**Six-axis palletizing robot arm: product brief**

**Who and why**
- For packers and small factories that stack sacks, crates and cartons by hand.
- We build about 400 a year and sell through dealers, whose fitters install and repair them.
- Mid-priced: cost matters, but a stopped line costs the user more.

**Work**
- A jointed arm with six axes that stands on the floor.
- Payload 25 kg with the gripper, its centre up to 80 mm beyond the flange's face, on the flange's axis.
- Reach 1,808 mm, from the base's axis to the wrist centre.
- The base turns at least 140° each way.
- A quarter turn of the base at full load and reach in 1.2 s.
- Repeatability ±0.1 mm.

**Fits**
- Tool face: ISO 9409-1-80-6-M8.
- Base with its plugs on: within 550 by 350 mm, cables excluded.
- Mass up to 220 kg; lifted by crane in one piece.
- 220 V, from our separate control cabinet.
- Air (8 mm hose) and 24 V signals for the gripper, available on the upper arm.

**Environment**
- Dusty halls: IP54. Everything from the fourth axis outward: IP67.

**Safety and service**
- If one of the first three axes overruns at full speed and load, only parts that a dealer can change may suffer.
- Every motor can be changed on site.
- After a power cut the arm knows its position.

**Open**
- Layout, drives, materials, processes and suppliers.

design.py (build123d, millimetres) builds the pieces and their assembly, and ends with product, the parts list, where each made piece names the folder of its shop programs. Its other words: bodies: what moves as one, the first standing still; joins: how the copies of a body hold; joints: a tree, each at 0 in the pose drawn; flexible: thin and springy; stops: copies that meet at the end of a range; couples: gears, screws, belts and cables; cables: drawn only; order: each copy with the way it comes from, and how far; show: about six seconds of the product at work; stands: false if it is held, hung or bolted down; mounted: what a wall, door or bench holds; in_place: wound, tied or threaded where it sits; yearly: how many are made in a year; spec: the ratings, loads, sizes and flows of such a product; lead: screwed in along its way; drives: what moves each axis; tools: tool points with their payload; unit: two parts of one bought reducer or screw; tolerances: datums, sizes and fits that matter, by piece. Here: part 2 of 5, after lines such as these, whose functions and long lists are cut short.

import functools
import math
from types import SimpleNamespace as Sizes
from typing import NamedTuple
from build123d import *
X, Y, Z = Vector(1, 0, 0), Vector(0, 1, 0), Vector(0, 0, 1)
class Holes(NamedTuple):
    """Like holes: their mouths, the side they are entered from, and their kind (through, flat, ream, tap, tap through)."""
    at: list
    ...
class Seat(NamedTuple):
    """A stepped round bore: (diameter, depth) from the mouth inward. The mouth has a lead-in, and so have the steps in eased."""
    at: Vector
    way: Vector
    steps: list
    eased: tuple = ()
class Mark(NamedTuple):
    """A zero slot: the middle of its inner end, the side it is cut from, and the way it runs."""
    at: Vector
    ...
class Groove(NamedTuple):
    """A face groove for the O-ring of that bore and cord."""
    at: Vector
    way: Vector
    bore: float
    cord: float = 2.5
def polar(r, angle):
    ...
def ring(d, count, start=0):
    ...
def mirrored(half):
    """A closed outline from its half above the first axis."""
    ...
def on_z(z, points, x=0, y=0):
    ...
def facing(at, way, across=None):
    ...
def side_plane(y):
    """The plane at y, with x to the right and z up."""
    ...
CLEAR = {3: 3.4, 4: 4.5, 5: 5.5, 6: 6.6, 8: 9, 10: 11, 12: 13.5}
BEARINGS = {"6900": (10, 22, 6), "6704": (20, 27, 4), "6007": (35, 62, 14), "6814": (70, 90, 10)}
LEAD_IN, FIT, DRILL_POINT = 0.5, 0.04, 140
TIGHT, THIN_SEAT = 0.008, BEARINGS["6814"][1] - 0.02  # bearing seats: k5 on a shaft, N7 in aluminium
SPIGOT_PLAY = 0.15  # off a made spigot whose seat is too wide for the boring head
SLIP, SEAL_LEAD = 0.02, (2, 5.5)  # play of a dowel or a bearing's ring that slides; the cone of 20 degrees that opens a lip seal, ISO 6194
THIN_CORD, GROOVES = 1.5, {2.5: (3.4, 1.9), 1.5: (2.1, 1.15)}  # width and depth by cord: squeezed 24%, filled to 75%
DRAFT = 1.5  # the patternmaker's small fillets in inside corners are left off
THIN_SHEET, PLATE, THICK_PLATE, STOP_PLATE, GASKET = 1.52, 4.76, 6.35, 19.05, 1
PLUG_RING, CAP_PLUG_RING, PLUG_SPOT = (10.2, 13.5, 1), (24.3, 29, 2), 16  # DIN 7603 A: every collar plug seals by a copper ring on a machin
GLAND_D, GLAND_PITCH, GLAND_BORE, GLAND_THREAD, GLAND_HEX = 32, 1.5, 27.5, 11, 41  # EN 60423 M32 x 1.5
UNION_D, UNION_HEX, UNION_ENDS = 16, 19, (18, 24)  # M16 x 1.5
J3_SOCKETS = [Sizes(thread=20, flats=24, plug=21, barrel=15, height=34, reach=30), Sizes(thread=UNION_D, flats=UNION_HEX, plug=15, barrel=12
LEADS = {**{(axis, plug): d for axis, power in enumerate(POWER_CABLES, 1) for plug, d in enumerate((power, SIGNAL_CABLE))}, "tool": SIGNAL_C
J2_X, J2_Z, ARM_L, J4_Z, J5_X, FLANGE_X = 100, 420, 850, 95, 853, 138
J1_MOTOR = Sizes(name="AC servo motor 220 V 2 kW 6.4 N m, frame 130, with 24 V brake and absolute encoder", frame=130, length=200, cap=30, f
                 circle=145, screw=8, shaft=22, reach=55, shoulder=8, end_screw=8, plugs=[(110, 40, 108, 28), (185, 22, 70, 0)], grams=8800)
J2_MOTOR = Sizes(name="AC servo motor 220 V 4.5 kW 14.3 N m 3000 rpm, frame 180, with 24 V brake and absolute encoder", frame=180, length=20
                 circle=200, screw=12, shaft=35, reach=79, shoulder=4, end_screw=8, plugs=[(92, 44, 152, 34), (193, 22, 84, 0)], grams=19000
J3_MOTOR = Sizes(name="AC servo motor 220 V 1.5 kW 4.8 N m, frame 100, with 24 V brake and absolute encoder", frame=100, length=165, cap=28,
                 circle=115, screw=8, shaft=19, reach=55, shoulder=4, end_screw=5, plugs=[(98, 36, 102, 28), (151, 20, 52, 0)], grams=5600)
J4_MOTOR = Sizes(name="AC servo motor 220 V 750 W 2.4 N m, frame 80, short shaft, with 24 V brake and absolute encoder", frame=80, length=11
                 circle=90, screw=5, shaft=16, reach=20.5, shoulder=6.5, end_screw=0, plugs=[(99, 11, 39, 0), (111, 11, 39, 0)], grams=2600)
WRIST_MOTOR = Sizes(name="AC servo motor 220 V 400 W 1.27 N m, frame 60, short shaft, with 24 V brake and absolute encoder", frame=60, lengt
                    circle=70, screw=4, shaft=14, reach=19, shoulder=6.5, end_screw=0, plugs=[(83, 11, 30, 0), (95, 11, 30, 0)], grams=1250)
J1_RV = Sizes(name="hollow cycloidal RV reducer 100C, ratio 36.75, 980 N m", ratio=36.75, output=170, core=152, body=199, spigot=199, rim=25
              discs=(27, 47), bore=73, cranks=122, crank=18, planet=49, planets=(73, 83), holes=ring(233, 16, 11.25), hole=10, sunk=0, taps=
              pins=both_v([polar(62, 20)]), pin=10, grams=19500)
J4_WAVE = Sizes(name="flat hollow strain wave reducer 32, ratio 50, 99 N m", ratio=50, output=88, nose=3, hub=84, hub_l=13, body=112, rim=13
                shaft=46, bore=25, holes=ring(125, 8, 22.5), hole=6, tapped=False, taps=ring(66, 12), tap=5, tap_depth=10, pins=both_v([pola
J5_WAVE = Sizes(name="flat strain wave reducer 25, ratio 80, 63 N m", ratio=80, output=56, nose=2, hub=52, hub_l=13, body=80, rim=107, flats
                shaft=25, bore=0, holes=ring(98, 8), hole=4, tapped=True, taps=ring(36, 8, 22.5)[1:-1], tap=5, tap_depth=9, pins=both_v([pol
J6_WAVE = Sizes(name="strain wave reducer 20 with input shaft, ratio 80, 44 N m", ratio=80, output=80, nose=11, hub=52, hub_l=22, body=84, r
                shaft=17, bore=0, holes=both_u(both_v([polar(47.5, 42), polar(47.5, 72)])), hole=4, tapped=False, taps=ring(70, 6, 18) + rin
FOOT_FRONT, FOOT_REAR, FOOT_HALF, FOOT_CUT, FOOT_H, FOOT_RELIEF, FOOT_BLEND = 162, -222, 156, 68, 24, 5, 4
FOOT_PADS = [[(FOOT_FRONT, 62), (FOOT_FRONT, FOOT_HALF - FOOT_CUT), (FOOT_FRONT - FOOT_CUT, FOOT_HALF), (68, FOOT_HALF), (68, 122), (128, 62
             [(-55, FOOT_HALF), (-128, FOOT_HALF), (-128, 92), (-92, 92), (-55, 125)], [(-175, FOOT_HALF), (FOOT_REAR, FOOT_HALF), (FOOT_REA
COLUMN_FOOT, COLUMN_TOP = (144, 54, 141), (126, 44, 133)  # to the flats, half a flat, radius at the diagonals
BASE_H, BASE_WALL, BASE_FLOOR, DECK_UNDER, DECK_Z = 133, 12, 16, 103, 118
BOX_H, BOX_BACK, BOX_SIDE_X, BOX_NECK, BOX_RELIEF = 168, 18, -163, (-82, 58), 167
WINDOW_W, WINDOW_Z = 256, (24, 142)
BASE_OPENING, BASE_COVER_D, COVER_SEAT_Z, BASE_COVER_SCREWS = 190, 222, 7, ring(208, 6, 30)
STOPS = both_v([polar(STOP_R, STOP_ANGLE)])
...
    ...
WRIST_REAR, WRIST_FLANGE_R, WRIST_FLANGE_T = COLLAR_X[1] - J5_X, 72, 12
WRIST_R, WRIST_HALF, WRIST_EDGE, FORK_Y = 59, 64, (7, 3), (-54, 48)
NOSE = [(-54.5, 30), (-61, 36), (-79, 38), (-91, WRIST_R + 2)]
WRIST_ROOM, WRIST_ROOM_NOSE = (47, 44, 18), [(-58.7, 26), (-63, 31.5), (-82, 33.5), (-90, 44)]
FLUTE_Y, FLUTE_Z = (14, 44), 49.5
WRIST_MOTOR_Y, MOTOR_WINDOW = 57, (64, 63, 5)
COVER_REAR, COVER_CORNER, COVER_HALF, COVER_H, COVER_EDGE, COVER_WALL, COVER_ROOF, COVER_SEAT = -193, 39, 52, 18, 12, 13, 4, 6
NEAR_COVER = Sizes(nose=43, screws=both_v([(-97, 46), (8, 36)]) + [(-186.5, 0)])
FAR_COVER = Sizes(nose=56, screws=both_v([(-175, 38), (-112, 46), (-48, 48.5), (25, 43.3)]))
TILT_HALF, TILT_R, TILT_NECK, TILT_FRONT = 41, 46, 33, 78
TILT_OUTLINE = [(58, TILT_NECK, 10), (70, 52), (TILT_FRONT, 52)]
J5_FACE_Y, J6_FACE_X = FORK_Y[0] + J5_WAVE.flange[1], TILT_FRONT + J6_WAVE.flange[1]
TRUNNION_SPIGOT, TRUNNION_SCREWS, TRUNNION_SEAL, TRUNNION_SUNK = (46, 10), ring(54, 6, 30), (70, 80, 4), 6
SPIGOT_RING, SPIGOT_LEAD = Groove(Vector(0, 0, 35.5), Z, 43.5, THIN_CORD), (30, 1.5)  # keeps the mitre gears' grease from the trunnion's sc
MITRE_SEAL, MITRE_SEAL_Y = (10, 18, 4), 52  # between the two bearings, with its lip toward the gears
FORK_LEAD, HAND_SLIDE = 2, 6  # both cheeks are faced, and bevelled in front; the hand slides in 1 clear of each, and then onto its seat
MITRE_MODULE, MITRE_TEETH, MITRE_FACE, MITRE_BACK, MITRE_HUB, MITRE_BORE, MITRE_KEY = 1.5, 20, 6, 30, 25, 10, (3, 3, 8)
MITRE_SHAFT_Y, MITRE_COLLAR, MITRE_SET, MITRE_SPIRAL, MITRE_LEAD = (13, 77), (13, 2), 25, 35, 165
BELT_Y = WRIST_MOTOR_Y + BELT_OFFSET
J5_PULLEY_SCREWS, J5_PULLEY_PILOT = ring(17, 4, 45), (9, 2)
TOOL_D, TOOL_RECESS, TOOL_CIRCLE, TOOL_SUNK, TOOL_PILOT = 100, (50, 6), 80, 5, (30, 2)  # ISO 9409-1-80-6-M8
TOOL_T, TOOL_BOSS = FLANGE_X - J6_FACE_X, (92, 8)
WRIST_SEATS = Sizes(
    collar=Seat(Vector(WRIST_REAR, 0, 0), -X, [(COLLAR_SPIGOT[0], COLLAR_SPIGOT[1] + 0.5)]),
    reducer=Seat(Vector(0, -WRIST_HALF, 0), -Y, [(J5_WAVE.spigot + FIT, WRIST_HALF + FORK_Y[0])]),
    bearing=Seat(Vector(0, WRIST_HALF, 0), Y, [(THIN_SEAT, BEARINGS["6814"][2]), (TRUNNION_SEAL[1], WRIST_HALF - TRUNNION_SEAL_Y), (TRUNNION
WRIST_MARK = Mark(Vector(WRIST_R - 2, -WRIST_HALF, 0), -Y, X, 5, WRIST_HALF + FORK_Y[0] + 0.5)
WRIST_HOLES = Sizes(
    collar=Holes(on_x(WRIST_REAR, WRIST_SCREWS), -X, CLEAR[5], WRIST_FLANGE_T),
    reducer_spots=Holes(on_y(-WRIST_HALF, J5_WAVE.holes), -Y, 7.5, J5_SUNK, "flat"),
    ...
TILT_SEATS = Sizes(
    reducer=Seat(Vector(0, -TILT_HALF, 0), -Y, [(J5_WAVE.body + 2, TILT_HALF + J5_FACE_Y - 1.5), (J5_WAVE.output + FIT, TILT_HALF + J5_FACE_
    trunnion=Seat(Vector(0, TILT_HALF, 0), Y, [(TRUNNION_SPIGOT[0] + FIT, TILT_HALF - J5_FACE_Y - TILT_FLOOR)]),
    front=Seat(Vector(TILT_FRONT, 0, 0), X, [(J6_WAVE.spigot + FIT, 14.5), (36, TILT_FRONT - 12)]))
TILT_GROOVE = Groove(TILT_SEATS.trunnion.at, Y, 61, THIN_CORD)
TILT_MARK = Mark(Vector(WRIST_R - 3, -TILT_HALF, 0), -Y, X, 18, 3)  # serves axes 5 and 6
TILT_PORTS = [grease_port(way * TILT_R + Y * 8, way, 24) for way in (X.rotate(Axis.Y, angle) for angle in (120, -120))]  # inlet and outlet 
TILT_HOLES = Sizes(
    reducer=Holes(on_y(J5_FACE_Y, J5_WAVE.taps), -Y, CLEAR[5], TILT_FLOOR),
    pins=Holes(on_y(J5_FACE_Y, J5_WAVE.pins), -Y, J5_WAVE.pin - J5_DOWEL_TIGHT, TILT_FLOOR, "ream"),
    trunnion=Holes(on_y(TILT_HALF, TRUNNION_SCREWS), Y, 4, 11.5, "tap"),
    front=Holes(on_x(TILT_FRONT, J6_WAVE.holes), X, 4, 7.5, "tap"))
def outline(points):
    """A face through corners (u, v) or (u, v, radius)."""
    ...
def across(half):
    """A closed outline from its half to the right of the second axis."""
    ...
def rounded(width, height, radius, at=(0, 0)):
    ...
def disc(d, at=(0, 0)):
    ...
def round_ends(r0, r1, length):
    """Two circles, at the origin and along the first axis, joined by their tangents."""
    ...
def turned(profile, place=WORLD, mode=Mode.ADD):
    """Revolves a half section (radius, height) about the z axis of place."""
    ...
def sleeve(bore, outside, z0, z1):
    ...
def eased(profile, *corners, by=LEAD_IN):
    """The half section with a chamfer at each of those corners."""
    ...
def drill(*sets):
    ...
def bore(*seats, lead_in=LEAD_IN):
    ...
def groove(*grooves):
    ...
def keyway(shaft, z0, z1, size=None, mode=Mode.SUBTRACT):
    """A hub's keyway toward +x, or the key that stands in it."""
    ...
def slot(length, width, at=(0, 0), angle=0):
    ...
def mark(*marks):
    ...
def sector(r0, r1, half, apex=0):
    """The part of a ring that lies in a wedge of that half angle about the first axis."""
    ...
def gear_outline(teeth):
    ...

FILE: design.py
# ---- Base
def column_section(z, wall=0):
    """Four flats and four round corners; the column narrows upward."""
    share = (z - FOOT_H) / (BASE_H - FOOT_H)
    flat, half, corner = (a + (b - a) * share for a, b in zip(COLUMN_FOOT, COLUMN_TOP))
    flat, half, corner = flat - wall, half - 0.4 * wall, corner - wall
    with BuildSketch(Plane.XY.offset(z)) as sketch:
        with BuildLine():
            for turn in range(0, 360, 90):
                a, b, c, d = (Vector(p).rotate(Axis.Z, turn) for p in ((flat, -half), (flat, half), polar(corner, 45), (half, flat)))
                Line(a, b)
                ThreePointArc(b, c, d)
        make_face()
        fillet(sketch.vertices(), 16)
    return sketch.sketch.face()


def box_plan(wall=0, rear=FOOT_REAR):
    return outline(mirrored([(rear, FOOT_HALF - 0.7 - wall), (BOX_SIDE_X - 0.5 * wall, FOOT_HALF - 0.7 - wall, 14), (BOX_NECK[0] - 1.4 * wall, BOX_NECK[1])]))


@functools.cache
def base_body():
    with BuildPart() as body:
        foot = mirrored([(FOOT_REAR - 8, FOOT_HALF), (FOOT_FRONT - FOOT_CUT, FOOT_HALF, 8), (FOOT_FRONT, FOOT_HALF - FOOT_CUT, 8)])
        extrude(Plane.XY.offset(FOOT_RELIEF) * outline(foot), FOOT_H - FOOT_RELIEF, taper=DRAFT)
        fillet(body.faces().sort_by(Axis.Z)[-1].edges(), 2)
        for pad in FOOT_PADS:
            for side in (1, -1):
                extrude(Plane.XY.offset(FOOT_RELIEF) * outline([(x, side * y, 8) for x, y in pad]), -FOOT_RELIEF, taper=DRAFT)
        with BuildPart() as box:
            extrude(Plane.XY.offset(FOOT_H - 4) * box_plan(rear=FOOT_REAR - 12), BOX_H - FOOT_H + 4, taper=2)
            fillet(box.faces().sort_by(Axis.Z)[-1].edges(), 5)
            turned([(0, BASE_H), (BOX_RELIEF, BASE_H), (BOX_RELIEF + 2, BOX_H + 1), (0, BOX_H + 1)], mode=Mode.SUBTRACT)
        loft([column_section(FOOT_H - 2), column_section(BASE_H)], ruled=True)
        split(bisect_by=Plane.YZ.offset(FOOT_REAR))
        fillet([e for e in body.edges().filter_by(GeomType.BSPLINE) if abs(e.center().Z - FOOT_H) < 0.01], FOOT_BLEND)
    return body.part


@functools.cache
def base_room():
    """The hollow of column and connector box, with its bottom opening and rear window."""
    with BuildPart() as room:
        (d, height), roof = STOP_BOSS, DECK_UNDER - 2.5
        extrude(Plane.XY.offset(BASE_FLOOR) * box_plan(BASE_WALL - 1, FOOT_REAR + BOX_BACK - 4), BOX_H - BASE_FLOOR - 9, taper=2)
        turned(sleeve(0, 2 * (BOX_RELIEF + BASE_WALL), roof, BOX_H), mode=Mode.SUBTRACT)
        split(bisect_by=Plane.YZ.offset(FOOT_REAR + BOX_BACK))
        loft([column_section(BASE_FLOOR, BASE_WALL), column_section(roof, BASE_WALL)], ruled=True)
        for at in STOPS:
            turned([(0, -height), (d / 2 - height, -height), (d / 2, 0), (0, 0)], Pos(*at, roof), Mode.SUBTRACT)
        turned(sleeve(0, BASE_OPENING, -1, BASE_FLOOR + 1))
        extrude(Plane.YZ.offset(FOOT_REAR - 1) * rounded(WINDOW_W, WINDOW_Z[1] - WINDOW_Z[0], 10, (0, sum(WINDOW_Z) / 2)), BOX_BACK + 3)
    return room.part


def inlet_seat():
    return INLET_SEAT.plane * rounded(PLUG_SPOT, PLUG_SPOT + 2 * INLET_SEAT.corner, INLET_SEAT.corner, (PLUG_SPOT / 2 - INLET_SEAT.depth, 0))


def make_base():
    with BuildPart() as base:
        add(base_body())
        add(base_room(), mode=Mode.SUBTRACT)
        bore(BASE_SEAT)
        bore(DECK_SPOT, COVER_SPOT, lead_in=0)
        groove(BASE_GROOVE, TUBE_GROOVE, INLET_GROOVE)
        extrude(inlet_seat(), 2 * PLUG_SPOT, mode=Mode.SUBTRACT)
        drill(*vars(BASE_HOLES).values(), ANCHOR_SPOTS, *BASE_PORT)
        mark(BASE_MARK)
    return base.part


# ---- Turret
def shoulder_section(y, r, toe, knee, bulge):
    """The shoulder's outline: round over axis 2, with its front running down over the knee to the toe on the disc."""
    front, top, rear, heel = (J2_X + r, J2_Z), (J2_X, J2_Z + r), (J2_X - r, J2_Z), (J2_X - r + 12, DISC_Z - 12)
    with BuildSketch(side_plane(y)) as sketch:
        with BuildLine():
            Polyline(rear, heel, (toe[0], heel[1]), toe, knee)
            SagittaArc(knee, front, -bulge)
            ThreePointArc(front, top, rear)
        make_face()
    return sketch.sketch.face()


def cradle_outline():
    """The front wall, which shields the motor of axis 2, with the dog's ledge below and a rail for an eye bolt on top."""
    _, nose, (front, knee) = FRONT_EDGE
    inner, rail, rail_z = front - CRADLE_WALL, front + CRADLE_LEAN - CRADLE_RAIL[0], CRADLE_TOP - CRADLE_RAIL[1]
    return outline([(DRUM_R - 20, TURRET_Z), (DOG_X + 2, TURRET_Z), (DOG_X + 2, nose[1]), nose, (front, knee, 45), (front + CRADLE_LEAN, CRADLE_TOP, 8), (rail, CRADLE_TOP, 5), (rail, rail_z, 8),
                    (inner, rail_z - 24, 10), (inner - 2, knee + 6, 16), (DOG_X + 4, DOG_Z + 27, 10), (DRUM_R - 20, DOG_Z + 27)])


def shroud():
    """The shoulder runs on round the front corner of the motor's flange, and blends into the front wall."""
    with BuildPart() as part:
        extrude(side_plane(SHROUD_Y) * Pos(J2_X, J2_Z) * Rot(0, 0, 55) * sector(J2_MOTOR.frame / 2, SHOULDER_R - 1.6, 52), SHROUD_Y - J2_MOTOR_Y + 6)
        loft([Plane.XY.offset(z) * outline([(x, J2_MOTOR_Y - 8), (x, y), (x - 22, y), (x - 22, J2_MOTOR_Y - 8)]) for z, x, y in SHROUD_BLEND], ruled=True)
        extrude(side_plane(0) * rounded(J2_MOTOR.frame + 5, J2_MOTOR.frame + 5, 20, (J2_X, J2_Z)), -SHOULDER_Y, mode=Mode.SUBTRACT)
    return part.part


@functools.cache
def turret_body():
    with BuildPart() as body:
        turned([(0, TURRET_Z), (DISC_R - 2, TURRET_Z), (DISC_R, TURRET_Z + 3), (DISC_R, DISC_Z, 4), (DRUM_R, DISC_Z + 8, 6), (DRUM_R - 2, DRUM_Z - 6, 8), (NECK_R + 1, DRUM_Z, 3), (NECK_R, NECK_Z), (0, NECK_Z)])
        turned([(0, TURRET_Z), (TOWER_R - 14, TURRET_Z), (TOWER_R, TURRET_Z + 10, 8), (TOWER_R, TOWER_FLANGE_Z + 4), (0, TOWER_FLANGE_Z + 4)], Pos(J1_MOTOR_X, 0, 0))
        half = TOWER_FLANGE / 2
        extrude(side_plane(0) * rounded(TOWER_FLANGE, J1_MOTOR_Z - TOWER_FLANGE_Z + 6, 4, (J1_MOTOR_X, (J1_MOTOR_Z + TOWER_FLANGE_Z + 2) / 2)), half + 2, both=True, taper=DRAFT)
        extrude(Plane.XY.offset(TOWER_FLANGE_Z - 4) * outline([(J1_MOTOR_X - half - 1, half - 16), (J1_MOTOR_X - half + 19, half + 4), (J1_MOTOR_X - half - 1, half + 4)]), 40, mode=Mode.SUBTRACT)
        extrude(Plane.XY.offset(TOWER_FLANGE_Z - 4) * outline([(J1_MOTOR_X - half - 1, 16 - half), (J1_MOTOR_X - half + 19, -half - 4), (J1_MOTOR_X - half - 1, -half - 4)]), 40, mode=Mode.SUBTRACT)
        extrude(side_plane(-40) * outline(LUG_OUTLINE), -40 - LUG_Y, taper=DRAFT)
        extrude(side_plane(half) * slot(54, 20, ((BRACKET_SCREWS[0][0] + BRACKET_SCREWS[1][0]) / 2, BRACKET_SCREWS[0][1])), half - BRACKET_Y, taper=5)
        split(bisect_by=Plane.XY.offset(J1_MOTOR_Z), keep=Keep.BOTTOM)
        knee = polar(SHOULDER_R - 2.6, -42)
        loft([shoulder_section(SHOULDER_Y, SHOULDER_R - 2.6, (98, DISC_Z - 6), (J2_X + knee[0], J2_Z + knee[1]), 8.5),
              shoulder_section(J2_MOTOR_Y - 14, SHOULDER_R - 1.7, (121, DISC_Z - 6), (FRONT_EDGE[2][0] - 5, FRONT_EDGE[2][1]), 1.5),
              shoulder_section(J2_MOTOR_Y - 3, SHOULDER_R - 1.4, (123, DISC_Z - 6), (FRONT_EDGE[2][0] - 4, FRONT_EDGE[2][1]), 1.5)], ruled=True)
        extrude(side_plane(J2_MOTOR_Y - 3) * rounded(*TOP_LUG, 5, (TOP_LUG_X, J2_Z + SHOULDER_R - 6)), J2_MOTOR_Y - 5 - SHOULDER_Y, taper=DRAFT)
        extrude(side_plane(J2_MOTOR_Y - 4) * rounded(J2_MOTOR.frame - 6, J2_MOTOR.frame - 6, 16, (J2_X, J2_Z)), -4)
        extrude(side_plane(0) * cradle_outline(), CRADLE_Y, both=True, taper=DRAFT)
        add(shroud())
        extrude(side_plane(0) * outline([(DOG_X, TURRET_Z - 1), (DOG_X + 20, TURRET_Z - 1), (DOG_X + 20, FRONT_EDGE[0][1]), FRONT_EDGE[0]]), DISC_R, both=True, mode=Mode.SUBTRACT)
    return body.part


def make_turret():
    with BuildPart() as turret:
        add(turret_body())
        bore(TURRET_SEAT, J1_MOTOR_SEAT, J2_RV_SEAT, J2_MOTOR_SEAT)
        bore(*EYE_SPOTS, lead_in=0)
        groove(*vars(TURRET_GROOVES).values())
        mark(*TURRET_MARKS)
        drill(*vars(TURRET_HOLES).values(), *TURRET_PORTS[0], *TURRET_PORTS[1])
    return turret.part


# ---- Lower arm
def arm_section(y2, y3, inset):
    """The arm's plan, drawn in from its widest line, on a plane from y2 at the shoulder to y3 at the elbow."""
    r2, r3 = ARM_R2 - inset, ARM_R3 - 0.72 * inset
    start, end = Vector(*polar(r2, 88)), Vector(ARM_L, 0) + Vector(*polar(r3, 95))
    side = [start, *(Vector(x, half - inset * (1 - 0.2 * x / ARM_L)) for x, half in ARM_SIDE), end]
    other = [Vector(p.X, -p.Y) for p in side]
    with BuildSketch(Plane((0, y2, 0), (ARM_L, y3 - y2, 0), (y3 - y2, -ARM_L, 0))) as sketch:
        with BuildLine():
            ThreePointArc(side[0], (-r2, 0), other[0])
            Spline(*other, tangents=[polar(1, 2), polar(1, -5)])
            ThreePointArc(other[-1], (ARM_L + r3, 0), side[-1])
            Spline(*side[::-1], tangents=[polar(1, 185), polar(1, 178)])
        make_face()
    return sketch.sketch.face()


def recess_outline(ends, shrink=0):
    """A round end about an axis, running out to a narrower, blunt end."""
    (x0, r), (x1, half) = ends
    way = math.copysign(1, x1 - x0)
    r, half, x1 = r - shrink, half - shrink, x1 - way * shrink
    angle = math.degrees(math.acos(r / math.hypot(x1 - x0, half)) + math.atan2(half, abs(x1 - x0)))
    u, v = polar(r, angle)
    with BuildSketch() as sketch:
        with BuildLine():
            ThreePointArc((x0 + way * u, v), (x0 - way * r, 0), (x0 + way * u, -v))
            Polyline((x0 + way * u, -v), (x1, -half), (x1, half), (x0 + way * u, v))
        make_face()
        fillet([p for p in sketch.vertices() if abs(p.X - x1) < 0.01], half * (0.65 if way > 0 else 0.45))
    return sketch.face()


def rib_outline(stop):
    """A stop rib where it rises from the parting."""
    draft = (stop.y - ARM_PARTING) * math.tan(math.radians(DRAFT))
    apex = (stop.lug + stop.buffer[1] - draft) / math.sin(math.radians(stop.half))
    return Pos(stop.x, 0) * Rot(0, 0, stop.toward) * sector(stop.rib[0] - draft, stop.rib[1] + draft, stop.half, apex)


def plate_outline(plate, play=0):
    with BuildSketch() as sketch:
        add(outline(plate.corners))
        offset(amount=plate.rim + play)
    return sketch.face()


def plate_places(plate):
    return [facing((plate.x, plate.y, 0), -Y, X) * Rot(0, 0, turn) for turn in (0, 120, 240)]


def plate_pockets():
    return [at * plate_outline(plate, 0.3) for plate in (SHOULDER_PLATE, ELBOW_PLATE) for at in plate_places(plate)]


@functools.cache
def arm_body():
    with BuildPart() as body:
        loft([arm_section(*level) for level in ARM_LEVELS], ruled=True)
        for at, r in ARM_PADS:
            turned([(0, 0), (r, 0), (r + 0.5, -10), (0, -10)], facing(at, Y))
        for stop in (J2_STOP, J3_STOP):
            extrude(side_plane(ARM_PARTING) * rib_outline(stop), stop.top - ARM_PARTING, dir=Y, taper=DRAFT)
        face_y = lambda x: ARM_LEVELS[-1][0] + (ARM_LEVELS[-1][1] - ARM_LEVELS[-1][0]) * x / ARM_L
        start, full, end = (Vector(x, face_y(x) - FLUTE_R + FLUTE_DEPTH, 0) for x in FLUTE_X)
        turned([(0, 0), (FLUTE_R - FLUTE_DEPTH - 1, 0), (FLUTE_R, (full - start).length), (FLUTE_R, (end - start).length), (0, (end - start).length)], facing(start, end - start, Z), Mode.SUBTRACT)
    return body.part


def arm_recesses(y, stock=0):
    """Both recesses, from their floors out to y; stock lies on the bosses of the elbow's cap."""
    with BuildPart() as recesses:
        for ends, floor in ((RECESS2, RECESS2_FLOOR), (RECESS3, RECESS3_FLOOR)):
            loft([side_plane(floor) * recess_outline(ends), side_plane(y) * recess_outline(ends, (y - floor) * 0.03)], ruled=True)
        for (x, z), d, top in (((ARM_L, 0), PLUG_BOSS, PLUG_Y), (CAP_BOLT, 18, CAP_Y)):
            turned([(0, -1), (d / 2 + 1, -1), (d / 2, RECESS3_FLOOR - top + stock), (0, RECESS3_FLOOR - top + stock)], facing((x, RECESS3_FLOOR, z), -Y), Mode.SUBTRACT)
    return recesses.part


@functools.cache
def arm_hollow():
    with BuildPart() as hollow:
        inner, outer = ARM_LEVELS[0], ARM_LEVELS[-1]
        loft([arm_section(inner[0] - ARM_WALL, inner[1] - ARM_WALL, ARM_WALL + 4), arm_section(inner[0] - 14, inner[1] - 14, ARM_WALL), arm_section(*ARM_LEVELS[3][:2], ARM_WALL + 1),
              arm_section(outer[0] + ARM_WALL + 1, outer[1] + ARM_WALL + 3, ARM_WALL + 17)], ruled=True)
        extrude(side_plane(ARM_PAD3_Y) * outline(mirrored(HOLLOW_PLAN)), 120, mode=Mode.INTERSECT)
        extrude(outline([*HOLLOW_NEAR, (HOLLOW_NEAR[-1][0], ARM_PAD3_Y), (STOP_PAD[0][0], ARM_PAD3_Y), *STOP_PAD]), ARM_R2, both=True, mode=Mode.INTERSECT)
        turned(sleeve(0, 176, 0, 120), facing((0, ARM_PAD3_Y, 0), -Y), Mode.SUBTRACT)
    return hollow.part


def make_lower_arm():
    with BuildPart() as arm:
        add(arm_body())
        add(arm_hollow(), mode=Mode.SUBTRACT)
        add(arm_recesses(ARM_LEVELS[-1][0] - 10), mode=Mode.SUBTRACT)
        extrude(plate_pockets(), 3, dir=-Y, mode=Mode.SUBTRACT)
        turned(sleeve(PLUG_SPIGOT, PLUG_BOSS + 2, 0, CAP_Y - PLUG_Y), facing((ARM_L, CAP_Y, 0), -Y), Mode.SUBTRACT)
        bore(*ARM_SEATS)
        groove(*ARM_GROOVES)
        drill(*vars(ARM_HOLES).values(), *BUFFER_HOLES, *SEAL_SPOTS)
        mark(ARM_MARK)
    return arm.part


# ---- Elbow housing
def elbow_section(parting, wall=0, z=0):
    """The eight-sided section of elbow and forearm root, with draft from the parting on top and bottom."""
    lean = math.tan(math.radians(DRAFT))
    (top_y, top), (half, upper), (_, lower), (low_y, low) = ELBOW_SECTION
    top, half, low = top - wall, half - wall, low + wall
    top_y, upper, lower, low_y = top_y - 0.4 * wall, upper - 0.4 * wall, lower + 0.4 * wall, low_y - 0.4 * wall
    blend = ELBOW_BLEND - wall
    side = lambda s: [(s * top_y, top - lean * abs(s * top_y - parting), blend), (s * half, upper, blend), (s * half, lower, blend), (s * low_y, low + lean * abs(s * low_y - parting), 10)]
    right, left = side(1), side(-1)[::-1]
    left[0] = left[0] if parting > 8 - low_y else (parting, low)
    crown = [(parting, low)] if parting > 8 - low_y else []
    return Pos(0, z) * outline([*right, *crown, *left, (parting, top)])


def elbow_side(wall=0):
    """The box seen from the side: the slope behind, and the bay for the motor of axis 3."""
    (x0, z0), (x1, z1) = ELBOW_SLOPE
    rise, drop = (z1 - z0) / (x1 - x0), wall * 1.22
    rear = [(x0 + 2.5 * wall, BAY + wall, 4), (x0 + 2.5 * wall, z0 + 2.5 * wall * rise - drop, 4)]
    return outline([(BAY + wall, -40), (BAY + wall, BAY + wall, 10), *rear, (x1 + 30, z1 + 30 * rise - drop), (ROOT_X + 20, z1 + 30 * rise - drop), (ROOT_X + 20, -40)])


def lobe_section(y, r):
    """The round lobe about axis 3, running up into the box."""
    low, high = polar(r, 20), polar(r, 150)
    with BuildSketch(side_plane(y)) as sketch:
        with BuildLine():
            ThreePointArc(high, polar(r, 270), low)
            Polyline(low, (low[0] - 16, BAY + 20), (high[0] + 16, BAY + 20), high)
        make_face()
    return sketch.sketch.face()


def gusset_section(y, r, reach):
    """The web from the lobe to the underside of the box."""
    return side_plane(y) * outline([polar(r, -48), (reach, -10), (reach, 8), (0, 8)])

@functools.cache
def elbow_body():
    with BuildPart() as body:
        extrude(Plane.YZ.offset(ROOT_X) * elbow_section(ELBOW_PARTING, z=J4_Z), -2 * ROOT_X)
        extrude(side_plane(ELBOW_PARTING) * elbow_side(), 2 * ELBOW_HALF - 30, both=True, taper=DRAFT, mode=Mode.INTERSECT)
        loft([lobe_section(-ELBOW_HALF, LOBE_R - 3), lobe_section(ELBOW_PARTING, LOBE_R)], ruled=True)
        loft([gusset_section(*level) for level in GUSSET], ruled=True)
        turned([(0, 0), (J3_BOSS_R, 0, 2), (J3_BOSS_R + 1, J3_BOSS_Y + ELBOW_HALF - 1), (0, J3_BOSS_Y + ELBOW_HALF - 1)], facing((0, J3_BOSS_Y, 0), -Y))
        for angle in STOP_LUGS:
            with BuildPart() as lug:
                extrude(side_plane(1 - ELBOW_HALF) * slot(STOP_LUG_R - 66, STOP_LUG_W, polar((STOP_LUG_R + 86) / 2, angle), angle), 1 - ELBOW_HALF - STOP_LUG_Y, taper=5)
                fillet(lug.faces().sort_by(Axis.Y)[0].edges(), 5)
        extrude(side_plane(ELBOW_PARTING) * slot(46, 22, (0, 12 - ZERO_PIN_R), 90), ELBOW_HALF + ELBOW_PARTING, taper=DRAFT)
        extrude(side_plane(ELBOW_PARTING - 1) * rounded(J3_MOTOR.frame + 4, J3_MOTOR.frame + 4, 10), ELBOW_PARTING - 1 - J3_MOTOR_Y, taper=7)
        extrude(side_plane(ELBOW_HALF - 1) * rounded(ELBOW_COVER[0] + 1, ELBOW_COVER[1] + 1, 8, ELBOW_COVER_AT), ELBOW_HALF - 1 - ELBOW_COVER_Y, taper=5)
        for x in ELBOW_RIBS:
            extrude(Plane.XY.offset(ELBOW_TOP - 5) * outline([(x + 10, ELBOW_PARTING), (x + 8, 40, 7), (x - 8, 40, 7), (x - 10, ELBOW_PARTING), (x - 8, -41, 3), (x + 8, -41, 3)]), ELBOW_RIB_Z - ELBOW_TOP + 5)
    return body.part


def root_opening():
    return Plane.YZ.offset(ROOT_X + 1) * (Pos(0, J4_Z) * outline(across(ROOT_OPENING)))


@functools.cache
def elbow_room():
    with BuildPart() as room:
        extrude(Plane.YZ.offset(ROOT_X - ELBOW_FRONT_WALL) * elbow_section(ELBOW_PARTING, ELBOW_WALL, J4_Z), -ROOT_X - 20)
        extrude(side_plane(ELBOW_PARTING) * elbow_side(ELBOW_WALL), 2 * ELBOW_HALF - 30, both=True, taper=DRAFT, mode=Mode.INTERSECT)
        turned(sleeve(0, 2 * J3_BOSS_R - 6, 0, 60), facing((0, -44, 0), -Y), Mode.SUBTRACT)
        extrude(side_plane(ELBOW_COVER_Y + 1) * rounded(*ELBOW_WINDOW, 10, ELBOW_COVER_AT), 14)
    return room.part


def make_elbow_housing():
    with BuildPart() as elbow:
        add(elbow_body())
        add(elbow_room(), mode=Mode.SUBTRACT)
        extrude(root_opening(), -ELBOW_FRONT_WALL - 3, mode=Mode.SUBTRACT)
        bore(J3_RV_SEAT, J3_MOTOR_SEAT)
        groove(ELBOW_GROOVE)
        drill(*vars(ELBOW_HOLES).values(), *ELBOW_PORT)
    return elbow.part


# ---- Forearm
ALONG_X = facing((0, 0, 0), X, Y)


@functools.cache
def forearm_body():
    with BuildPart() as body:
        extrude(Plane.YZ.offset(ROOT_X) * elbow_section(0), ROOT_FRONT + 8 - ROOT_X)
        turned([(0, ROOT_X), (130, ROOT_X), (130, ROOT_FRONT - 2), (0, ROOT_FRONT + 6)], ALONG_X, Mode.INTERSECT)
        fillet([e for e in body.edges() if e.bounding_box().min.X > ROOT_SEAT_X and e.distance_to((ROOT_FRONT, 0, 0)) > TUBE_R], ROOT_EDGE)
        turned([(0, ROOT_FRONT - 2), (TUBE_R + ROOT_BLEND - 2, ROOT_FRONT - 2), (TUBE_R + ROOT_BLEND - 2, ROOT_FRONT + 1), (TUBE_R, ROOT_FRONT + 5, ROOT_BLEND), (TUBE_R, END_X - END_T - 3, 3),
                (END_R, END_X - END_T, 3), (END_R, END_X), (0, END_X)], ALONG_X)
        rib = lambda x, r: Plane.YZ.offset(x) * outline(mirrored([(r - 22, 30), (r, 4, 5)]))
        one = Solid.make_loft([rib(RIB_X - 10, TUBE_R - 2).outer_wire(), rib(END_X - END_T + 2, END_R - 1.5).outer_wire()], ruled=True)
        add([one.rotate(Axis.X, k * 360 / RIB_COUNT) for k in range(RIB_COUNT)])
    return body.part


def forearm_room():
    with BuildPart() as room:
        r = TUBE_R - TUBE_WALL
        turned([(0, BELT_ROOM_X + 24), (30, BELT_ROOM_X + 24), (r, BELT_ROOM_X + 34, 10), (r, END_X - 30), (r - 5, END_X - 18), (r - 5, END_X + 1), (0, END_X + 1)], ALONG_X)
    return room.part


def belt_room():
    return Rot(0, 0, -90) * round_ends(*BELT_ROOM, J4_CENTRES)


def j4_plate_room():
    return outline(across([(0, -13), (26, -13, 4), (34, -9, 4), (57, -9, 5), (57, -48, 5), (42, -53, 4), (42, -101, 12), (0, -101)]))


def make_forearm():
    with BuildPart() as forearm:
        add(forearm_body())
        add(forearm_room(), mode=Mode.SUBTRACT)
        extrude(Plane.YZ.offset(ROOT_X) * belt_room(), BELT_ROOM_X - ROOT_X, mode=Mode.SUBTRACT)
        extrude(Plane.YZ.offset(ROOT_X) * j4_plate_room(), THICK_PLATE, mode=Mode.SUBTRACT)
        extrude([Plane.YZ.offset(ROOT_SEAT_X) * disc(SCALLOP_D, at) for at in SCALLOPS], SCALLOP_W, mode=Mode.SUBTRACT)
        extrude(side_plane(POINTER_Y) * outline(mirrored([(POINTER_X - 45, 40), (END_X + 1, 40)])), 10, mode=Mode.SUBTRACT)
        bore(J4_BEARING_SEAT, J4_WAVE_SEAT)
        drill(*vars(FOREARM_HOLES).values())
    return forearm.part


# ---- Wrist housing
def fork_outline():
    return outline(mirrored([*NOSE, (NOSE[-1][0], 90), (90, 90)]))


@functools.cache
def wrist_body(half=WRIST_HALF):
    with BuildPart() as body:
        with BuildSketch(side_plane(0)):
            Circle(WRIST_R)
            Rectangle(-WRIST_REAR - 4, 2 * WRIST_R, align=(Align.MAX, Align.CENTER))
        extrude(amount=half, both=True)
        grown = half - WRIST_HALF
        for side in (0, -1):
            face = body.faces().sort_by(Axis.Y)[side]
            chamfer([e for e in face.edges() if e.center().X > WRIST_REAR + 5], WRIST_EDGE[1] * (1 + grown / WRIST_EDGE[0]), WRIST_EDGE[0] + grown, reference=face)
        for side in (1, -1):
            flute = [(FLUTE_Y[0] + 1, side * FLUTE_Z, 2), (FLUTE_Y[1] - 1, side * FLUTE_Z, 2), (FLUTE_Y[1] + 3, side * (WRIST_R + 1)), (FLUTE_Y[0] - 3, side * (WRIST_R + 1))]
            for way in (1, -1):
                extrude(Plane.YZ.offset(NOSE[2][0]) * outline([(way * y, z, *r) for y, z, *r in flute]), WRIST_REAR - NOSE[2][0], mode=Mode.SUBTRACT)
            gusset = lambda z, x, w: Plane.XY.offset(side * z) * outline(mirrored([(WRIST_REAR + 6, w), (x, w)]))
            loft([gusset(WRIST_R - 2, WRIST_REAR + 85, 8), gusset(WRIST_FLANGE_R - 2, WRIST_REAR + 14, 6)], ruled=True)
        turned([(0, WRIST_REAR), (WRIST_FLANGE_R, WRIST_REAR), (WRIST_FLANGE_R, WRIST_REAR + WRIST_FLANGE_T + 1, 3), (40, WRIST_REAR + WRIST_FLANGE_T + 4), (0, WRIST_REAR + WRIST_FLANGE_T + 4)], ALONG_X)
        extrude(side_plane(0) * rounded(600, 200, 1), half, both=True, mode=Mode.INTERSECT)
    return body.part


def wrist_room():
    with BuildPart() as room:
        half, high, radius = WRIST_ROOM
        extrude(Plane.YZ.offset(WRIST_REAR - 1) * rounded(2 * half, 2 * high, radius), -WRIST_REAR)
        extrude(side_plane(0) * outline(mirrored([*WRIST_ROOM_NOSE[:-1], (WRIST_ROOM_NOSE[-1][0] - 1, high + 1), (WRIST_REAR - 2, high + 1)])), half + 1, both=True, mode=Mode.INTERSECT)
    return room.part


def wrist_plate_room(x):
    return Pos(x, 0) * outline(mirrored([(32, 31.5, 5), (17, 31.5, 3), (17, 42.5, 5), (-17, 42.5, 5), (-17, 31.5, 3), (-32, 31.5, 5)]))


def screw_pockets():
    """Where the rear flange is faced for its screws, seen from above."""
    x = WRIST_REAR + WRIST_FLANGE_T
    return [rounded(12, FLUTE_Y[1] - FLUTE_Y[0], 3.5, (x + 6, side * sum(FLUTE_Y) / 2)) for side in (1, -1)]


def fork_leads(stock=0):
    """The bevels inside the front of both cheeks."""
    with BuildPart() as leads:
        for y, way in zip(FORK_Y, (1, -1)):
            wedge = [(WRIST_R + 1, -FORK_LEAD - 1), (WRIST_R + 1, stock), (WRIST_R - FORK_LEAD - stock, stock)]
            revolve(Plane.YZ * outline([(y + way * h, r) for r, h in wedge]), Axis.Y, 180)
    return leads.part


def make_wrist_housing():
    with BuildPart() as wrist:
        add(wrist_body())
        add(wrist_room(), mode=Mode.SUBTRACT)
        extrude(side_plane(FORK_Y[1]) * fork_outline(), FORK_Y[1] - FORK_Y[0], mode=Mode.SUBTRACT)
        add(fork_leads(), mode=Mode.SUBTRACT)
        for side, centres in ((-1, J5_CENTRES), (1, J6_CENTRES)):
            extrude(side_plane(side * WRIST_HALF) * wrist_plate_room(-centres), side * (WRIST_HALF - WRIST_MOTOR_Y), mode=Mode.SUBTRACT)
            extrude(side_plane(side * WRIST_HALF) * rounded(*MOTOR_WINDOW, (-centres, 0)), side * (WRIST_HALF - WRIST_ROOM[0] + 4), mode=Mode.SUBTRACT)
            for pocket in screw_pockets():
                extrude(Plane.XY.offset(side * FLUTE_Z) * pocket, side * 30, mode=Mode.SUBTRACT)
        bore(*vars(WRIST_SEATS).values())
        drill(*vars(WRIST_HOLES).values())
        mark(WRIST_MARK)
    return wrist.part


def tilt_outline():
    neck = math.sqrt(TILT_R ** 2 - TILT_NECK ** 2)
    with BuildSketch() as sketch:
        Circle(TILT_R)
        add(outline(mirrored([(0, TILT_NECK), *TILT_OUTLINE])))
        fillet([v for v in sketch.vertices() if abs(v.X - neck) < 0.01], 10)
    return sketch.face()


def make_tilting_body():
    with BuildPart() as tilt:
        extrude(side_plane(0) * tilt_outline(), TILT_HALF, both=True)
        turned(sleeve(J6_WAVE.rim, 2 * J6_WAVE.rim, TILT_FRONT - 24, TILT_FRONT), ALONG_X, Mode.SUBTRACT)
        bore(*vars(TILT_SEATS).values())
        (angle, depth), seat = SPIGOT_LEAD, TILT_SEATS.trunnion.steps[0][0] / 2
        turned([(0, 0), (seat + depth * math.tan(math.radians(angle)), 0), (seat, -depth), (0, -depth)], facing(TILT_SEATS.trunnion.at, Y), Mode.SUBTRACT)
        groove(TILT_GROOVE)
        drill(*vars(TILT_HOLES).values(), *TILT_PORTS[0], *TILT_PORTS[1])
        mark(TILT_MARK)
    return tilt.part


# ---- Turned pieces, each along its own z
def make_cable_tube():
    with BuildPart() as tube:
        flange_d, flange_t = TUBE_FLANGE
        top = TUBE_TOP - DECK_UNDER
        turned(eased([(TUBE_BORE / 2, -flange_t), (flange_d / 2, -flange_t), (flange_d / 2, 0), (TUBE_D / 2, 0), (TUBE_D / 2, top - SEAL_LEAD[1]), (TUBE_D / 2 - SEAL_LEAD[0], top),
                      (TUBE_BORE / 2, top)], 0, 6, by=1))
        drill(TUBE_HOLES)
    return tube.part


LINER_Z = (DECK_UNDER - TUBE_FLANGE[1] - LINER.below - TUBE_TOP, LINER.collar[1])


def make_tube_liner():
    """Its collar lies on the tube's top, and a band under the collar is pressed in."""
    with BuildPart() as liner:
        (z0, z1), hole, r, band, collar = LINER_Z, LINER.bore / 2, LINER.outside / 2, LINER.band[0] / 2, LINER.collar[0] / 2
        turned([(hole, z0, LINER.mouth), (r, z0), (r, -LINER.band[1] - 2), (band, -LINER.band[1]), (band, 0), (collar, 0), (collar, z1), (hole, z1, LINER.mouth)])
    return liner.part


TUBE_HOLES = Holes(on_z(-TUBE_FLANGE[1], TUBE_SCREWS), -Z, CLEAR[4], TUBE_FLANGE[1])
RING_H = TURRET_Z - RING_Z
RING_SEAT_H = J1_RV.case[1] - J1_RV.flange[1] + 1
RING_HOLES = Holes(on_z(RING_H, J1_RV.holes), Z, CLEAR[10], RING_H)
RING_GROOVES = [Groove(Vector(0, 0, 0), -Z, RING_O), Groove(Vector(0, 0, RING_H), Z, RING_O)]
RING_PIN_HOLES = Holes(on_z(RING_H, RING_PINS), Z, 8, 10, "ream")


def make_turret_ring():
    with BuildPart() as ring_part:
        seat, rim, spigot, top = (J1_RV.spigot + FIT) / 2, J1_RV.rim / 2, (RING_SPIGOT[0] - SPIGOT_PLAY) / 2, RING_H + RING_SPIGOT[1]
        turned(eased([(seat, 0), (rim, 0), (rim, RING_H), (spigot, RING_H), (spigot, top), (RING_BORE / 2, top), (RING_BORE / 2, RING_SEAT_H), (seat, RING_SEAT_H)], 0, 1, 2, 4))
        groove(*RING_GROOVES)
        drill(RING_HOLES, RING_PIN_HOLES)
    return ring_part.part


GEAR_HOLES = Holes(on_z(GEAR_W, GEAR_SCREWS), Z, CLEAR[5], GEAR_W)


def make_centre_gear():
    with BuildPart() as gear:
        extrude(gear_outline(GEAR_TEETH), GEAR_W, dir=Z)
        turned([(0, 0), (GEAR_BORE / 2 + 0.6, 0), (GEAR_BORE / 2, 0.6), (GEAR_BORE / 2, GEAR_W), (0, GEAR_W)], mode=Mode.SUBTRACT)
        with Locations(*GEAR_HOLES.at):
            CounterSinkHole(GEAR_HOLES.d / 2, GEAR_SUNK / 2, counter_sink_angle=90)
    return gear.part


def make_pinion():
    with BuildPart() as pinion:
        extrude(Plane.XY.offset(PINION_L - PINION_W) * gear_outline(PINION_TEETH), PINION_W, dir=Z)
        turned(eased(sleeve(0, PINION_HUB, 0, PINION_L - PINION_W), 1))
        bore(Seat(Vector(), -Z, [(J1_MOTOR.shaft + 0.02, PINION_L)]))
        keyway(J1_MOTOR.shaft, 0, PINION_L)
    return pinion.part


def make_stop_bush():
    with BuildPart() as bush:
        b = STOP_BUSH
        hole, spigot, head = b.bore / 2, (b.spigot + b.tight) / 2, b.head / 2
        turned(eased([(hole, -b.head_l), (head, -b.head_l), (head, 0), (spigot, 0), (spigot, b.spigot_l), (hole, b.spigot_l)], 1, 4))
    return bush.part


def make_end_washer():
    with BuildPart() as washer:
        turned(eased(sleeve(CLEAR[8], END_WASHER[0], 0, END_WASHER[1]), 2))
    return washer.part


SHAFT_SEATS = (BELT_ROOM_X + BEARINGS["6007"][2] - SHAFT_X, SHAFT_L - HUB_DEPTH - 6)  # where the journals end
SHAFT_KEYS = (ROOT_X + BELT_OFFSET + PULLEY_W / 2 + 1.5 - SHAFT_X, SHAFT_L - HUB_DEPTH / 2)


def keyseat(key, shaft, z):
    """A shaft's closed keyseat toward +x."""
    width, height, length = key
    depth = 0.6 * height
    extrude(Plane.YZ.offset(shaft / 2 - depth) * slot(length + FIT, width, (0, z), 90), depth + 1, dir=X, mode=Mode.SUBTRACT)


def make_drive_shaft():
    with BuildPart() as shaft:
        journal, seat, width = (SHAFT_JOURNAL + TIGHT) / 2, (BEARINGS["6704"][1] - TIGHT) / 2, BEARINGS["6704"][2]
        turned(eased([(seat, 0), (journal, 0), (journal, SHAFT_SEATS[0]), (SHAFT_D / 2, SHAFT_SEATS[0]), (SHAFT_D / 2, SHAFT_SEATS[1]), (journal, SHAFT_SEATS[1]), (journal, SHAFT_L),
                      (SHAFT_BORE / 2, SHAFT_L), (SHAFT_BORE / 2, width), (seat, width)], 0, 1, 6))
        for z in SHAFT_KEYS:
            keyseat(SHAFT_KEY, SHAFT_JOURNAL, z)
    return shaft.part


SLEEVE_BORE, SLEEVE_L, SLEEVE_EDGE = SLEEVE_D - 2 * SLEEVE_WALL, SLEEVE_X[1] - SLEEVE_X[0], 0.3


def make_cable_sleeve():
    """Its journal ends clear of the bearing, so that only the collar places it along the axis."""
    with BuildPart() as tube:
        hole, journal, r = SLEEVE_BORE / 2, (BEARINGS["6704"][0] + TIGHT) / 2, SLEEVE_D / 2
        turned(eased([(hole, 0), (journal, 0), (journal, SLEEVE_JOURNAL), (r, SLEEVE_JOURNAL + 3), (r, SLEEVE_L), (hole, SLEEVE_L)], 0, 1, 5, by=SLEEVE_EDGE))
    return tube.part


def make_sleeve_bush():
    with BuildPart() as bush:
        seat, r, throat = BUSH.seat / 2, BUSH.outside / 2, BUSH.throat / 2
        turned(eased([(throat, -BUSH.length, BUSH.mouth), (r, -BUSH.length), (r, BUSH.grip), (seat, BUSH.grip), (seat, 0), (throat, 0)], 3))
    return bush.part


COLLAR_TOP = COLLAR_X[1] + COLLAR_SPIGOT[1]
COLLAR_INSIDE = [(J4_WAVE.rim + 2, END_X + 20), (J4_WAVE.body + 2, J4_FACE_X - 2.5), (J4_WAVE.output + FIT, J4_FACE_X), (SLEEVE_D + 0.08, SLEEVE_X[1])]  # diameter, and the x it reaches
COLLAR_MOUTH, COLLAR_GROOVE = 46, Groove(Vector(0, 0, COLLAR_X[1]), Z, 120, THIN_CORD)
COLLAR_HOLES = Sizes(spots=Holes(on_z(COLLAR_TOP, J4_WAVE.taps), Z, 9.5, COLLAR_TOP - SLEEVE_X[1], "flat"), reducer=Holes(on_z(SLEEVE_X[1], J4_WAVE.taps), Z, CLEAR[5], SLEEVE_X[1] - J4_FACE_X),
                     wrist=Holes(on_z(COLLAR_X[1], WRIST_SCREWS), Z, 5, 15, "tap"), pin=Holes(on_z(COLLAR_X[1], [WRIST_PIN]), Z, 5, 5, "ream"))
COLLAR_PIN_HOLE = Holes(on_z(J4_FACE_X, J4_WAVE.pins[:1]), -Z, J4_WAVE.pin, 5, "ream")
COLLAR_MARK = Mark(Vector(6 - COLLAR_D / 2, 0, COLLAR_X[0]), -Z, -X, 8, 6)


def make_collar():
    with BuildPart() as collar:
        spigot = (COLLAR_SPIGOT[0] - SPIGOT_PLAY) / 2
        turned(eased([(0, COLLAR_X[0]), (COLLAR_D / 2, COLLAR_X[0]), (COLLAR_D / 2, COLLAR_X[1]), (spigot, COLLAR_X[1]), (spigot, COLLAR_TOP), (COLLAR_MOUTH / 2, COLLAR_TOP),
                      (COLLAR_INSIDE[-1][0] / 2, SLEEVE_X[1]), (0, SLEEVE_X[1])], 1, 2, 4))
        bore(Seat(Vector(0, 0, COLLAR_X[0]), -Z, [(d, x - COLLAR_X[0]) for d, x in COLLAR_INSIDE]))
        groove(COLLAR_GROOVE)
        drill(*vars(COLLAR_HOLES).values(), COLLAR_PIN_HOLE)
        mark(COLLAR_MARK)
    return collar.part


TRUNNION_Z = (TILT_HALF - TRUNNION_SPIGOT[1], WRIST_HALF)
MITRE_BEARINGS = (MITRE_BACK + MITRE_COLLAR[1], WRIST_HALF - BEARINGS["6900"][2])
TRUNNION_BORE, SEAL_SHOULDER = MITRE_SEAL[1], (15, 2)
TRUNNION_HOLES = [Holes(on_z(WRIST_HALF, TRUNNION_SCREWS), Z, 7.5, TRUNNION_SUNK, "flat"), Holes(on_z(WRIST_HALF - TRUNNION_SUNK, TRUNNION_SCREWS), Z, CLEAR[4], WRIST_HALF - TRUNNION_SUNK - TILT_HALF)]


def make_trunnion():
    with BuildPart() as trunnion:
        (z0, z1), seat, journal, spigot, inner = TRUNNION_Z, (BEARINGS["6900"][1] - TIGHT) / 2, (BEARINGS["6814"][0] + TIGHT) / 2, TRUNNION_SPIGOT[0] / 2, MITRE_BEARINGS[0] + BEARINGS["6900"][2]
        room, shoulder, behind = TRUNNION_BORE / 2, SEAL_SHOULDER[0] / 2, MITRE_SEAL_Y - SEAL_SHOULDER[1]
        turned(eased([(seat, z0), (spigot, z0), (spigot, TILT_HALF), (journal - SEAL_LEAD[0], TILT_HALF), (journal, TILT_HALF + SEAL_LEAD[1]), (journal, z1), (seat, z1), (seat, MITRE_BEARINGS[1]),
                      (room, MITRE_BEARINGS[1]), (room, MITRE_SEAL_Y), (shoulder, MITRE_SEAL_Y), (shoulder, behind), (room, behind), (room, inner), (seat, inner)], 0, 1, 5, 6, 8))
        (width, depth), z = GROOVES[SPIGOT_RING.cord], SPIGOT_RING.at.Z
        turned(sleeve(2 * (spigot - depth), 2 * spigot, z - width / 2, z + width / 2), mode=Mode.SUBTRACT)
        drill(*TRUNNION_HOLES)
    return trunnion.part


MITRE_KEYS = (19, BELT_Y + PULLEY_W / 2 + 0.5)


def make_mitre_shaft():
    with BuildPart() as shaft:
        (z0, z1), r, collar = MITRE_SHAFT_Y, (MITRE_BORE + TIGHT) / 2, MITRE_COLLAR[0] / 2
        turned(eased([(0, z0), (r, z0), (r, MITRE_BACK), (collar, MITRE_BACK), (collar, MITRE_BEARINGS[0]), (r, MITRE_BEARINGS[0]), (r, z1), (0, z1)], 1, 6))
        for z in MITRE_KEYS:
            keyseat(MITRE_KEY, MITRE_BORE, z)
    return shaft.part


TOOL_HOLES = Sizes(tool=Holes(on_z(TOOL_T, ring(TOOL_CIRCLE, 6)), Z, 8, 12, "tap"), pin=Holes(on_z(TOOL_T, ring(TOOL_CIRCLE, 1, 90)), Z, 8, 8, "ream"),
                   spots=Holes(on_z(TOOL_T, J6_WAVE.taps), Z, 7.5, TOOL_SUNK, "flat"), reducer=Holes(on_z(TOOL_T - TOOL_SUNK, J6_WAVE.taps), Z, CLEAR[4], TOOL_T - TOOL_SUNK))
TOOL_PIN_HOLE = Holes(on_z(0, J6_WAVE.pins), -Z, J6_WAVE.pin, 5, "ream")
TOOL_MARK = Mark(Vector(1.5 - TOOL_D / 2, 0, TOOL_T), Z, -X, 4, 8)


def make_tool_flange():
    with BuildPart() as flange:
        pilot, recess, floor = TOOL_PILOT[0] / 2, TOOL_RECESS[0] / 2, TOOL_T - TOOL_RECESS[1]
        boss, step = TOOL_BOSS[0] / 2, TOOL_BOSS[1]
        turned(eased([(0, -TOOL_PILOT[1]), (pilot, -TOOL_PILOT[1]), (pilot, 0), (boss, 0), (boss, step), (TOOL_D / 2, step), (TOOL_D / 2, TOOL_T), (recess, TOOL_T), (recess, floor), (0, floor)], 1, 3, 5, 6, 7))
        drill(*vars(TOOL_HOLES).values(), TOOL_PIN_HOLE)
        mark(TOOL_MARK)
    return flange.part


# ---- Bought: hobbed pulleys, which their maker bores and finishes to order; one flange each, on opposite sides of a pair
PULLEY_H, SET_SCREW = PULLEY_FLANGE + PULLEY_W, 3
PULLEY_MIDDLE = PULLEY_FLANGE + PULLEY_W / 2
J4_PULLEY_X = ROOT_X + BELT_OFFSET + J4_PULLEY_W + 0.5 + PULLEY_FLANGE  # the back of its flange
J4_PULLEY_BOSS = (42, BELT_ROOM_X - J4_PULLEY_X)
J5_PULLEY_NECK = (26, BELT_Y + PULLEY_H + J5_FACE_Y - J5_WAVE.length)
J5_PULLEY_HOLES = [Holes(on_z(0, J5_PULLEY_SCREWS), -Z, 6, 6, "flat"), Holes(on_z(6, J5_PULLEY_SCREWS), -Z, CLEAR[3], J5_PULLEY_NECK[1] - 6)]


def pulley_r(teeth):
    return teeth * BELT_PITCH / (2 * math.pi) - PITCH_LINE


def pulley_rim(teeth):
    r, reach = pulley_r(teeth), 3
    gap = Pos(r - TOOTH_DEPTH + TOOTH_ROOT, 0) * round_ends(TOOTH_ROOT, TOOTH_ROOT + reach * math.sin(math.radians(TOOTH_FLARE)), reach)
    with BuildSketch() as rim:
        Circle(r)
        add([Rot(0, 0, k * 360 / teeth) * gap for k in range(teeth)], mode=Mode.SUBTRACT)
        fillet([v for v in rim.vertices() if math.hypot(v.X, v.Y) > r - 0.01], TOOTH_TIP)
    return rim.face()


def toothed_wheel(teeth, width=PULLEY_W):
    turned(sleeve(0, 2 * (pulley_r(teeth) + PULLEY_LIP), 0, PULLEY_FLANGE))
    extrude(Plane.XY.offset(PULLEY_FLANGE) * pulley_rim(teeth), width, dir=Z)


def set_screw_hole(teeth, shaft):
    return Holes([Vector(0, pulley_r(teeth), PULLEY_MIDDLE)], Y, SET_SCREW, pulley_r(teeth) - shaft / 2 + 0.5, "tap through")


def keyed_pulley(teeth, shaft, key=None, boss=None, width=PULLEY_W):
    with BuildPart() as pulley:
        toothed_wheel(teeth, width)
        if boss:
            turned(sleeve(0, boss[0], -boss[1], 0))
        bore(Seat(Vector(0, 0, -boss[1] if boss else 0), -Z, [(shaft + FIT, 2 * PULLEY_H)]))
        keyway(shaft, -PULLEY_H, 2 * PULLEY_H, key)
        drill(set_screw_hole(teeth, shaft))
    return pulley.part


def make_j4_motor_pulley():
    return keyed_pulley(MOTOR_TEETH, J4_MOTOR.shaft, width=J4_PULLEY_W)


def make_wrist_motor_pulley():
    return keyed_pulley(MOTOR_TEETH, WRIST_MOTOR.shaft)


SHAFT_KEYWAY = (SHAFT_KEY[0], 1.8)


def make_j4_pulley():
    return keyed_pulley(J4_TEETH, SHAFT_JOURNAL, SHAFT_KEYWAY, J4_PULLEY_BOSS, J4_PULLEY_W)


def make_j6_pulley():
    return keyed_pulley(J6_TEETH, MITRE_BORE)


def make_j5_pulley():
    with BuildPart() as pulley:
        toothed_wheel(J5_TEETH)
        (neck, face), (pilot, length) = J5_PULLEY_NECK, J5_PULLEY_PILOT
        turned(eased([(0, PULLEY_H), (neck / 2, PULLEY_H), (neck / 2, face), (pilot / 2, face), (pilot / 2, face + length), (0, face + length)], 4))
        drill(*J5_PULLEY_HOLES)
    return pulley.part


# ---- Milled covers and blocks
def cover_outline(cover, inset=0):
    """Well rounded at the corners behind, running into a round nose about axis 5."""
    nose, half, knee = cover.nose - inset, COVER_HALF - inset, -105
    reach = math.hypot(knee, COVER_HALF)
    angle = math.degrees(math.atan2(COVER_HALF, knee) - math.acos(cover.nose / reach))
    u, v = polar(nose, angle)
    knee = u - (half - v) * math.tan(math.radians(angle))
    with BuildSketch() as sketch:
        with BuildLine():
            ThreePointArc((u, -v), (nose, 0), (u, v))
            Polyline((u, v), (knee, half), (COVER_REAR + inset, half), (COVER_REAR + inset, -half), (knee, -half), (u, -v))
        make_face()
        fillet(sketch.vertices().group_by(Axis.X)[1], 200 - inset * math.copysign(1, COVER_HALF - cover.nose))
        fillet(sketch.vertices().group_by(Axis.X)[0], COVER_CORNER - inset)
    return sketch.face()

def cover_holes(cover):
    return [Holes(on_z(COVER_H, cover.screws), Z, 7.5, COVER_H - COVER_SEAT, "flat"), Holes(on_z(COVER_SEAT, cover.screws), Z, CLEAR[4], COVER_SEAT)]


def belt_cover(cover):
    with BuildPart() as part:
        extrude(cover_outline(cover), COVER_H, dir=Z)
        fillet(part.faces().sort_by(Axis.Z)[-1].edges(), COVER_EDGE)
        extrude(cover_outline(cover, COVER_WALL), COVER_H - COVER_ROOF, dir=Z, mode=Mode.SUBTRACT)
        drill(*cover_holes(cover))
    return part.part


def make_near_cover():
    return belt_cover(NEAR_COVER)


def make_far_cover():
    return belt_cover(FAR_COVER)


CLAMP_HOLES = Holes(on_z(CLAMP[2], CLAMP_SCREWS), Z, CLEAR[4], CLAMP[2])


def clamp_channels():
    """Outline and depth of each lead's channel, and of the pocket for its coupler."""
    length, pocket = CLAMP[0] + 12, COUPLER_HELD + 3
    leads = [(rounded(length, LEADS[name] + 0.2, 2.4, (0, v)), (LEADS[name] - CLAMP_SQUEEZE - CLAMP_GAP) / 2) for name, v in CLAMP_ROW.items()]
    return leads + [(rounded(2 * pocket, COUPLER[0] + 0.1, 2.4, (-CLAMP[0] / 2, v)), (COUPLER[1] - CLAMP_GAP) / 2) for v in CLAMP_ROW.values()]


def make_lead_clamp():
    """One of two like halves."""
    with BuildPart() as clamp:
        extrude(rounded(*CLAMP[:2], 1), CLAMP[2])
        for channel, depth in clamp_channels():
            extrude(Plane.XY.offset(CLAMP[2]) * channel, depth, dir=-Z, mode=Mode.SUBTRACT)
        drill(CLAMP_HOLES)
    return clamp.part


POINTER_SUNK = 4.5
POINTER_HOLES = [Holes(on_z(POINTER[2], POINTER_SCREWS), Z, 7.5, POINTER_SUNK, "flat"), Holes(on_z(POINTER[2] - POINTER_SUNK, POINTER_SCREWS), Z, CLEAR[4], POINTER[2] - POINTER_SUNK)]

POINTER_MARK = Mark(Vector(7, 0, POINTER[2]), Z, X, 8, 5)


def make_zero_block():
    with BuildPart() as block:
        extrude(rounded(*POINTER[:2], 2), POINTER[2])
        drill(*POINTER_HOLES)
        mark(POINTER_MARK)
    return block.part


# ---- Flat pieces, cut from sheet
def flat(edge, thickness, cutouts=(), holes=()):
    with BuildPart() as part:
        extrude(edge, thickness, dir=Z)
        if cutouts:
            extrude(list(cutouts), thickness, dir=Z, mode=Mode.SUBTRACT)
        drill(*holes)
    return part.part


def discs(d, points, at=(0, 0)):
    return [disc(d, (at[0] + u, at[1] + v)) for u, v in points]


def panel_outline():
    return rounded(PANEL_W, PANEL_Z[1] - PANEL_Z[0], 6, (0, sum(PANEL_Z) / 2))


EARTH_AT, LOCK_WASHER, LUG_T, LUG_REACH, LUG_H = (62, 133), (4.3, 8, 0.5), 0.8, 9, 8
PANEL_TAPS = [Holes([p for s in SOCKETS for p in on_z(PLATE, s.screws, *s.at)] + on_z(PLATE, HATCH_SCREWS, *HATCH_AT) + on_z(PLATE, EARTH_BAR_SCREWS, *EARTH_BAR_AT) + on_z(PLATE, [EARTH_AT]), Z, 4, PLATE, "tap through"),
              Holes(on_z(PLATE, [AIR_INLET]), Z, UNION_D, PLATE, "tap through", GLAND_PITCH)]
ELBOW_COVER_TAPS = [Holes(on_z(PLATE, [ELBOW_EARTH]), Z, 4, PLATE, "tap through"), Holes(on_z(PLATE, [AIR_OUTLET, TOOL_SOCKET, J3_OUTLETS[1]]), Z, UNION_D, PLATE, "tap through", GLAND_PITCH),
                    Holes(on_z(PLATE, J3_OUTLETS[:1]), Z, J3_SOCKETS[0].thread, PLATE, "tap through", GLAND_PITCH)]
BRACKET_TAPS = Holes(on_z(THICK_PLATE, [BRACKET_EARTH]), Z, 4, THICK_PLATE, "tap through")
BLOCK_TAPS = Holes([Vector(u, -BLOCK[1] / 2, GROMMET_L / 2) for u in BLOCK_SCREWS], -Y, 5, 11, "tap")
DOG_HOLES = [Holes(on_z(STOP_PLATE, DOG_SCREWS), Z, CLEAR[12], STOP_PLATE), Holes([Vector()], -Z, DOG_PIN[0] + SLIP, 13, "ream")]
REAR_STOP_HOLES, FRONT_STOP_HOLES = ([Holes(on_z(STOP_PLATE, at), Z, CLEAR[10], STOP_PLATE), Holes(on_z(0, at), -Z, STOP_BUSH.spigot, STOP_BUSH.spigot_l + 0.5, "ream")]
                                     for at in (REAR_STOP_SCREWS, FRONT_STOP_SCREWS))
J4_PLATE_TAPS = Holes(on_z(THICK_PLATE, ring(J4_MOTOR.circle, 4, 45), 0, -J4_CENTRES), Z, 5, THICK_PLATE, "tap through")
WRIST_PLATE_TAPS = Holes(on_z(PLATE, ring(WRIST_MOTOR.circle, 4, 45)), Z, 4, PLATE, "tap through")


def make_base_cover():
    return flat(disc(BASE_COVER_D), THIN_SHEET, discs(CLEAR[4], BASE_COVER_SCREWS))


def make_base_gasket():
    return flat(disc(BASE_COVER_D), GASKET, [*discs(CLEAR[4], BASE_COVER_SCREWS), disc(BASE_OPENING)])


def make_connector_plate():
    return flat(panel_outline(), PLATE, [*discs(CLEAR[5], PANEL_SCREWS), *(rounded(SOCKET_CUT_W, s.cut, 2, s.at) for s in SOCKETS), rounded(*HATCH_CUT, 6, HATCH_AT)], PANEL_TAPS)
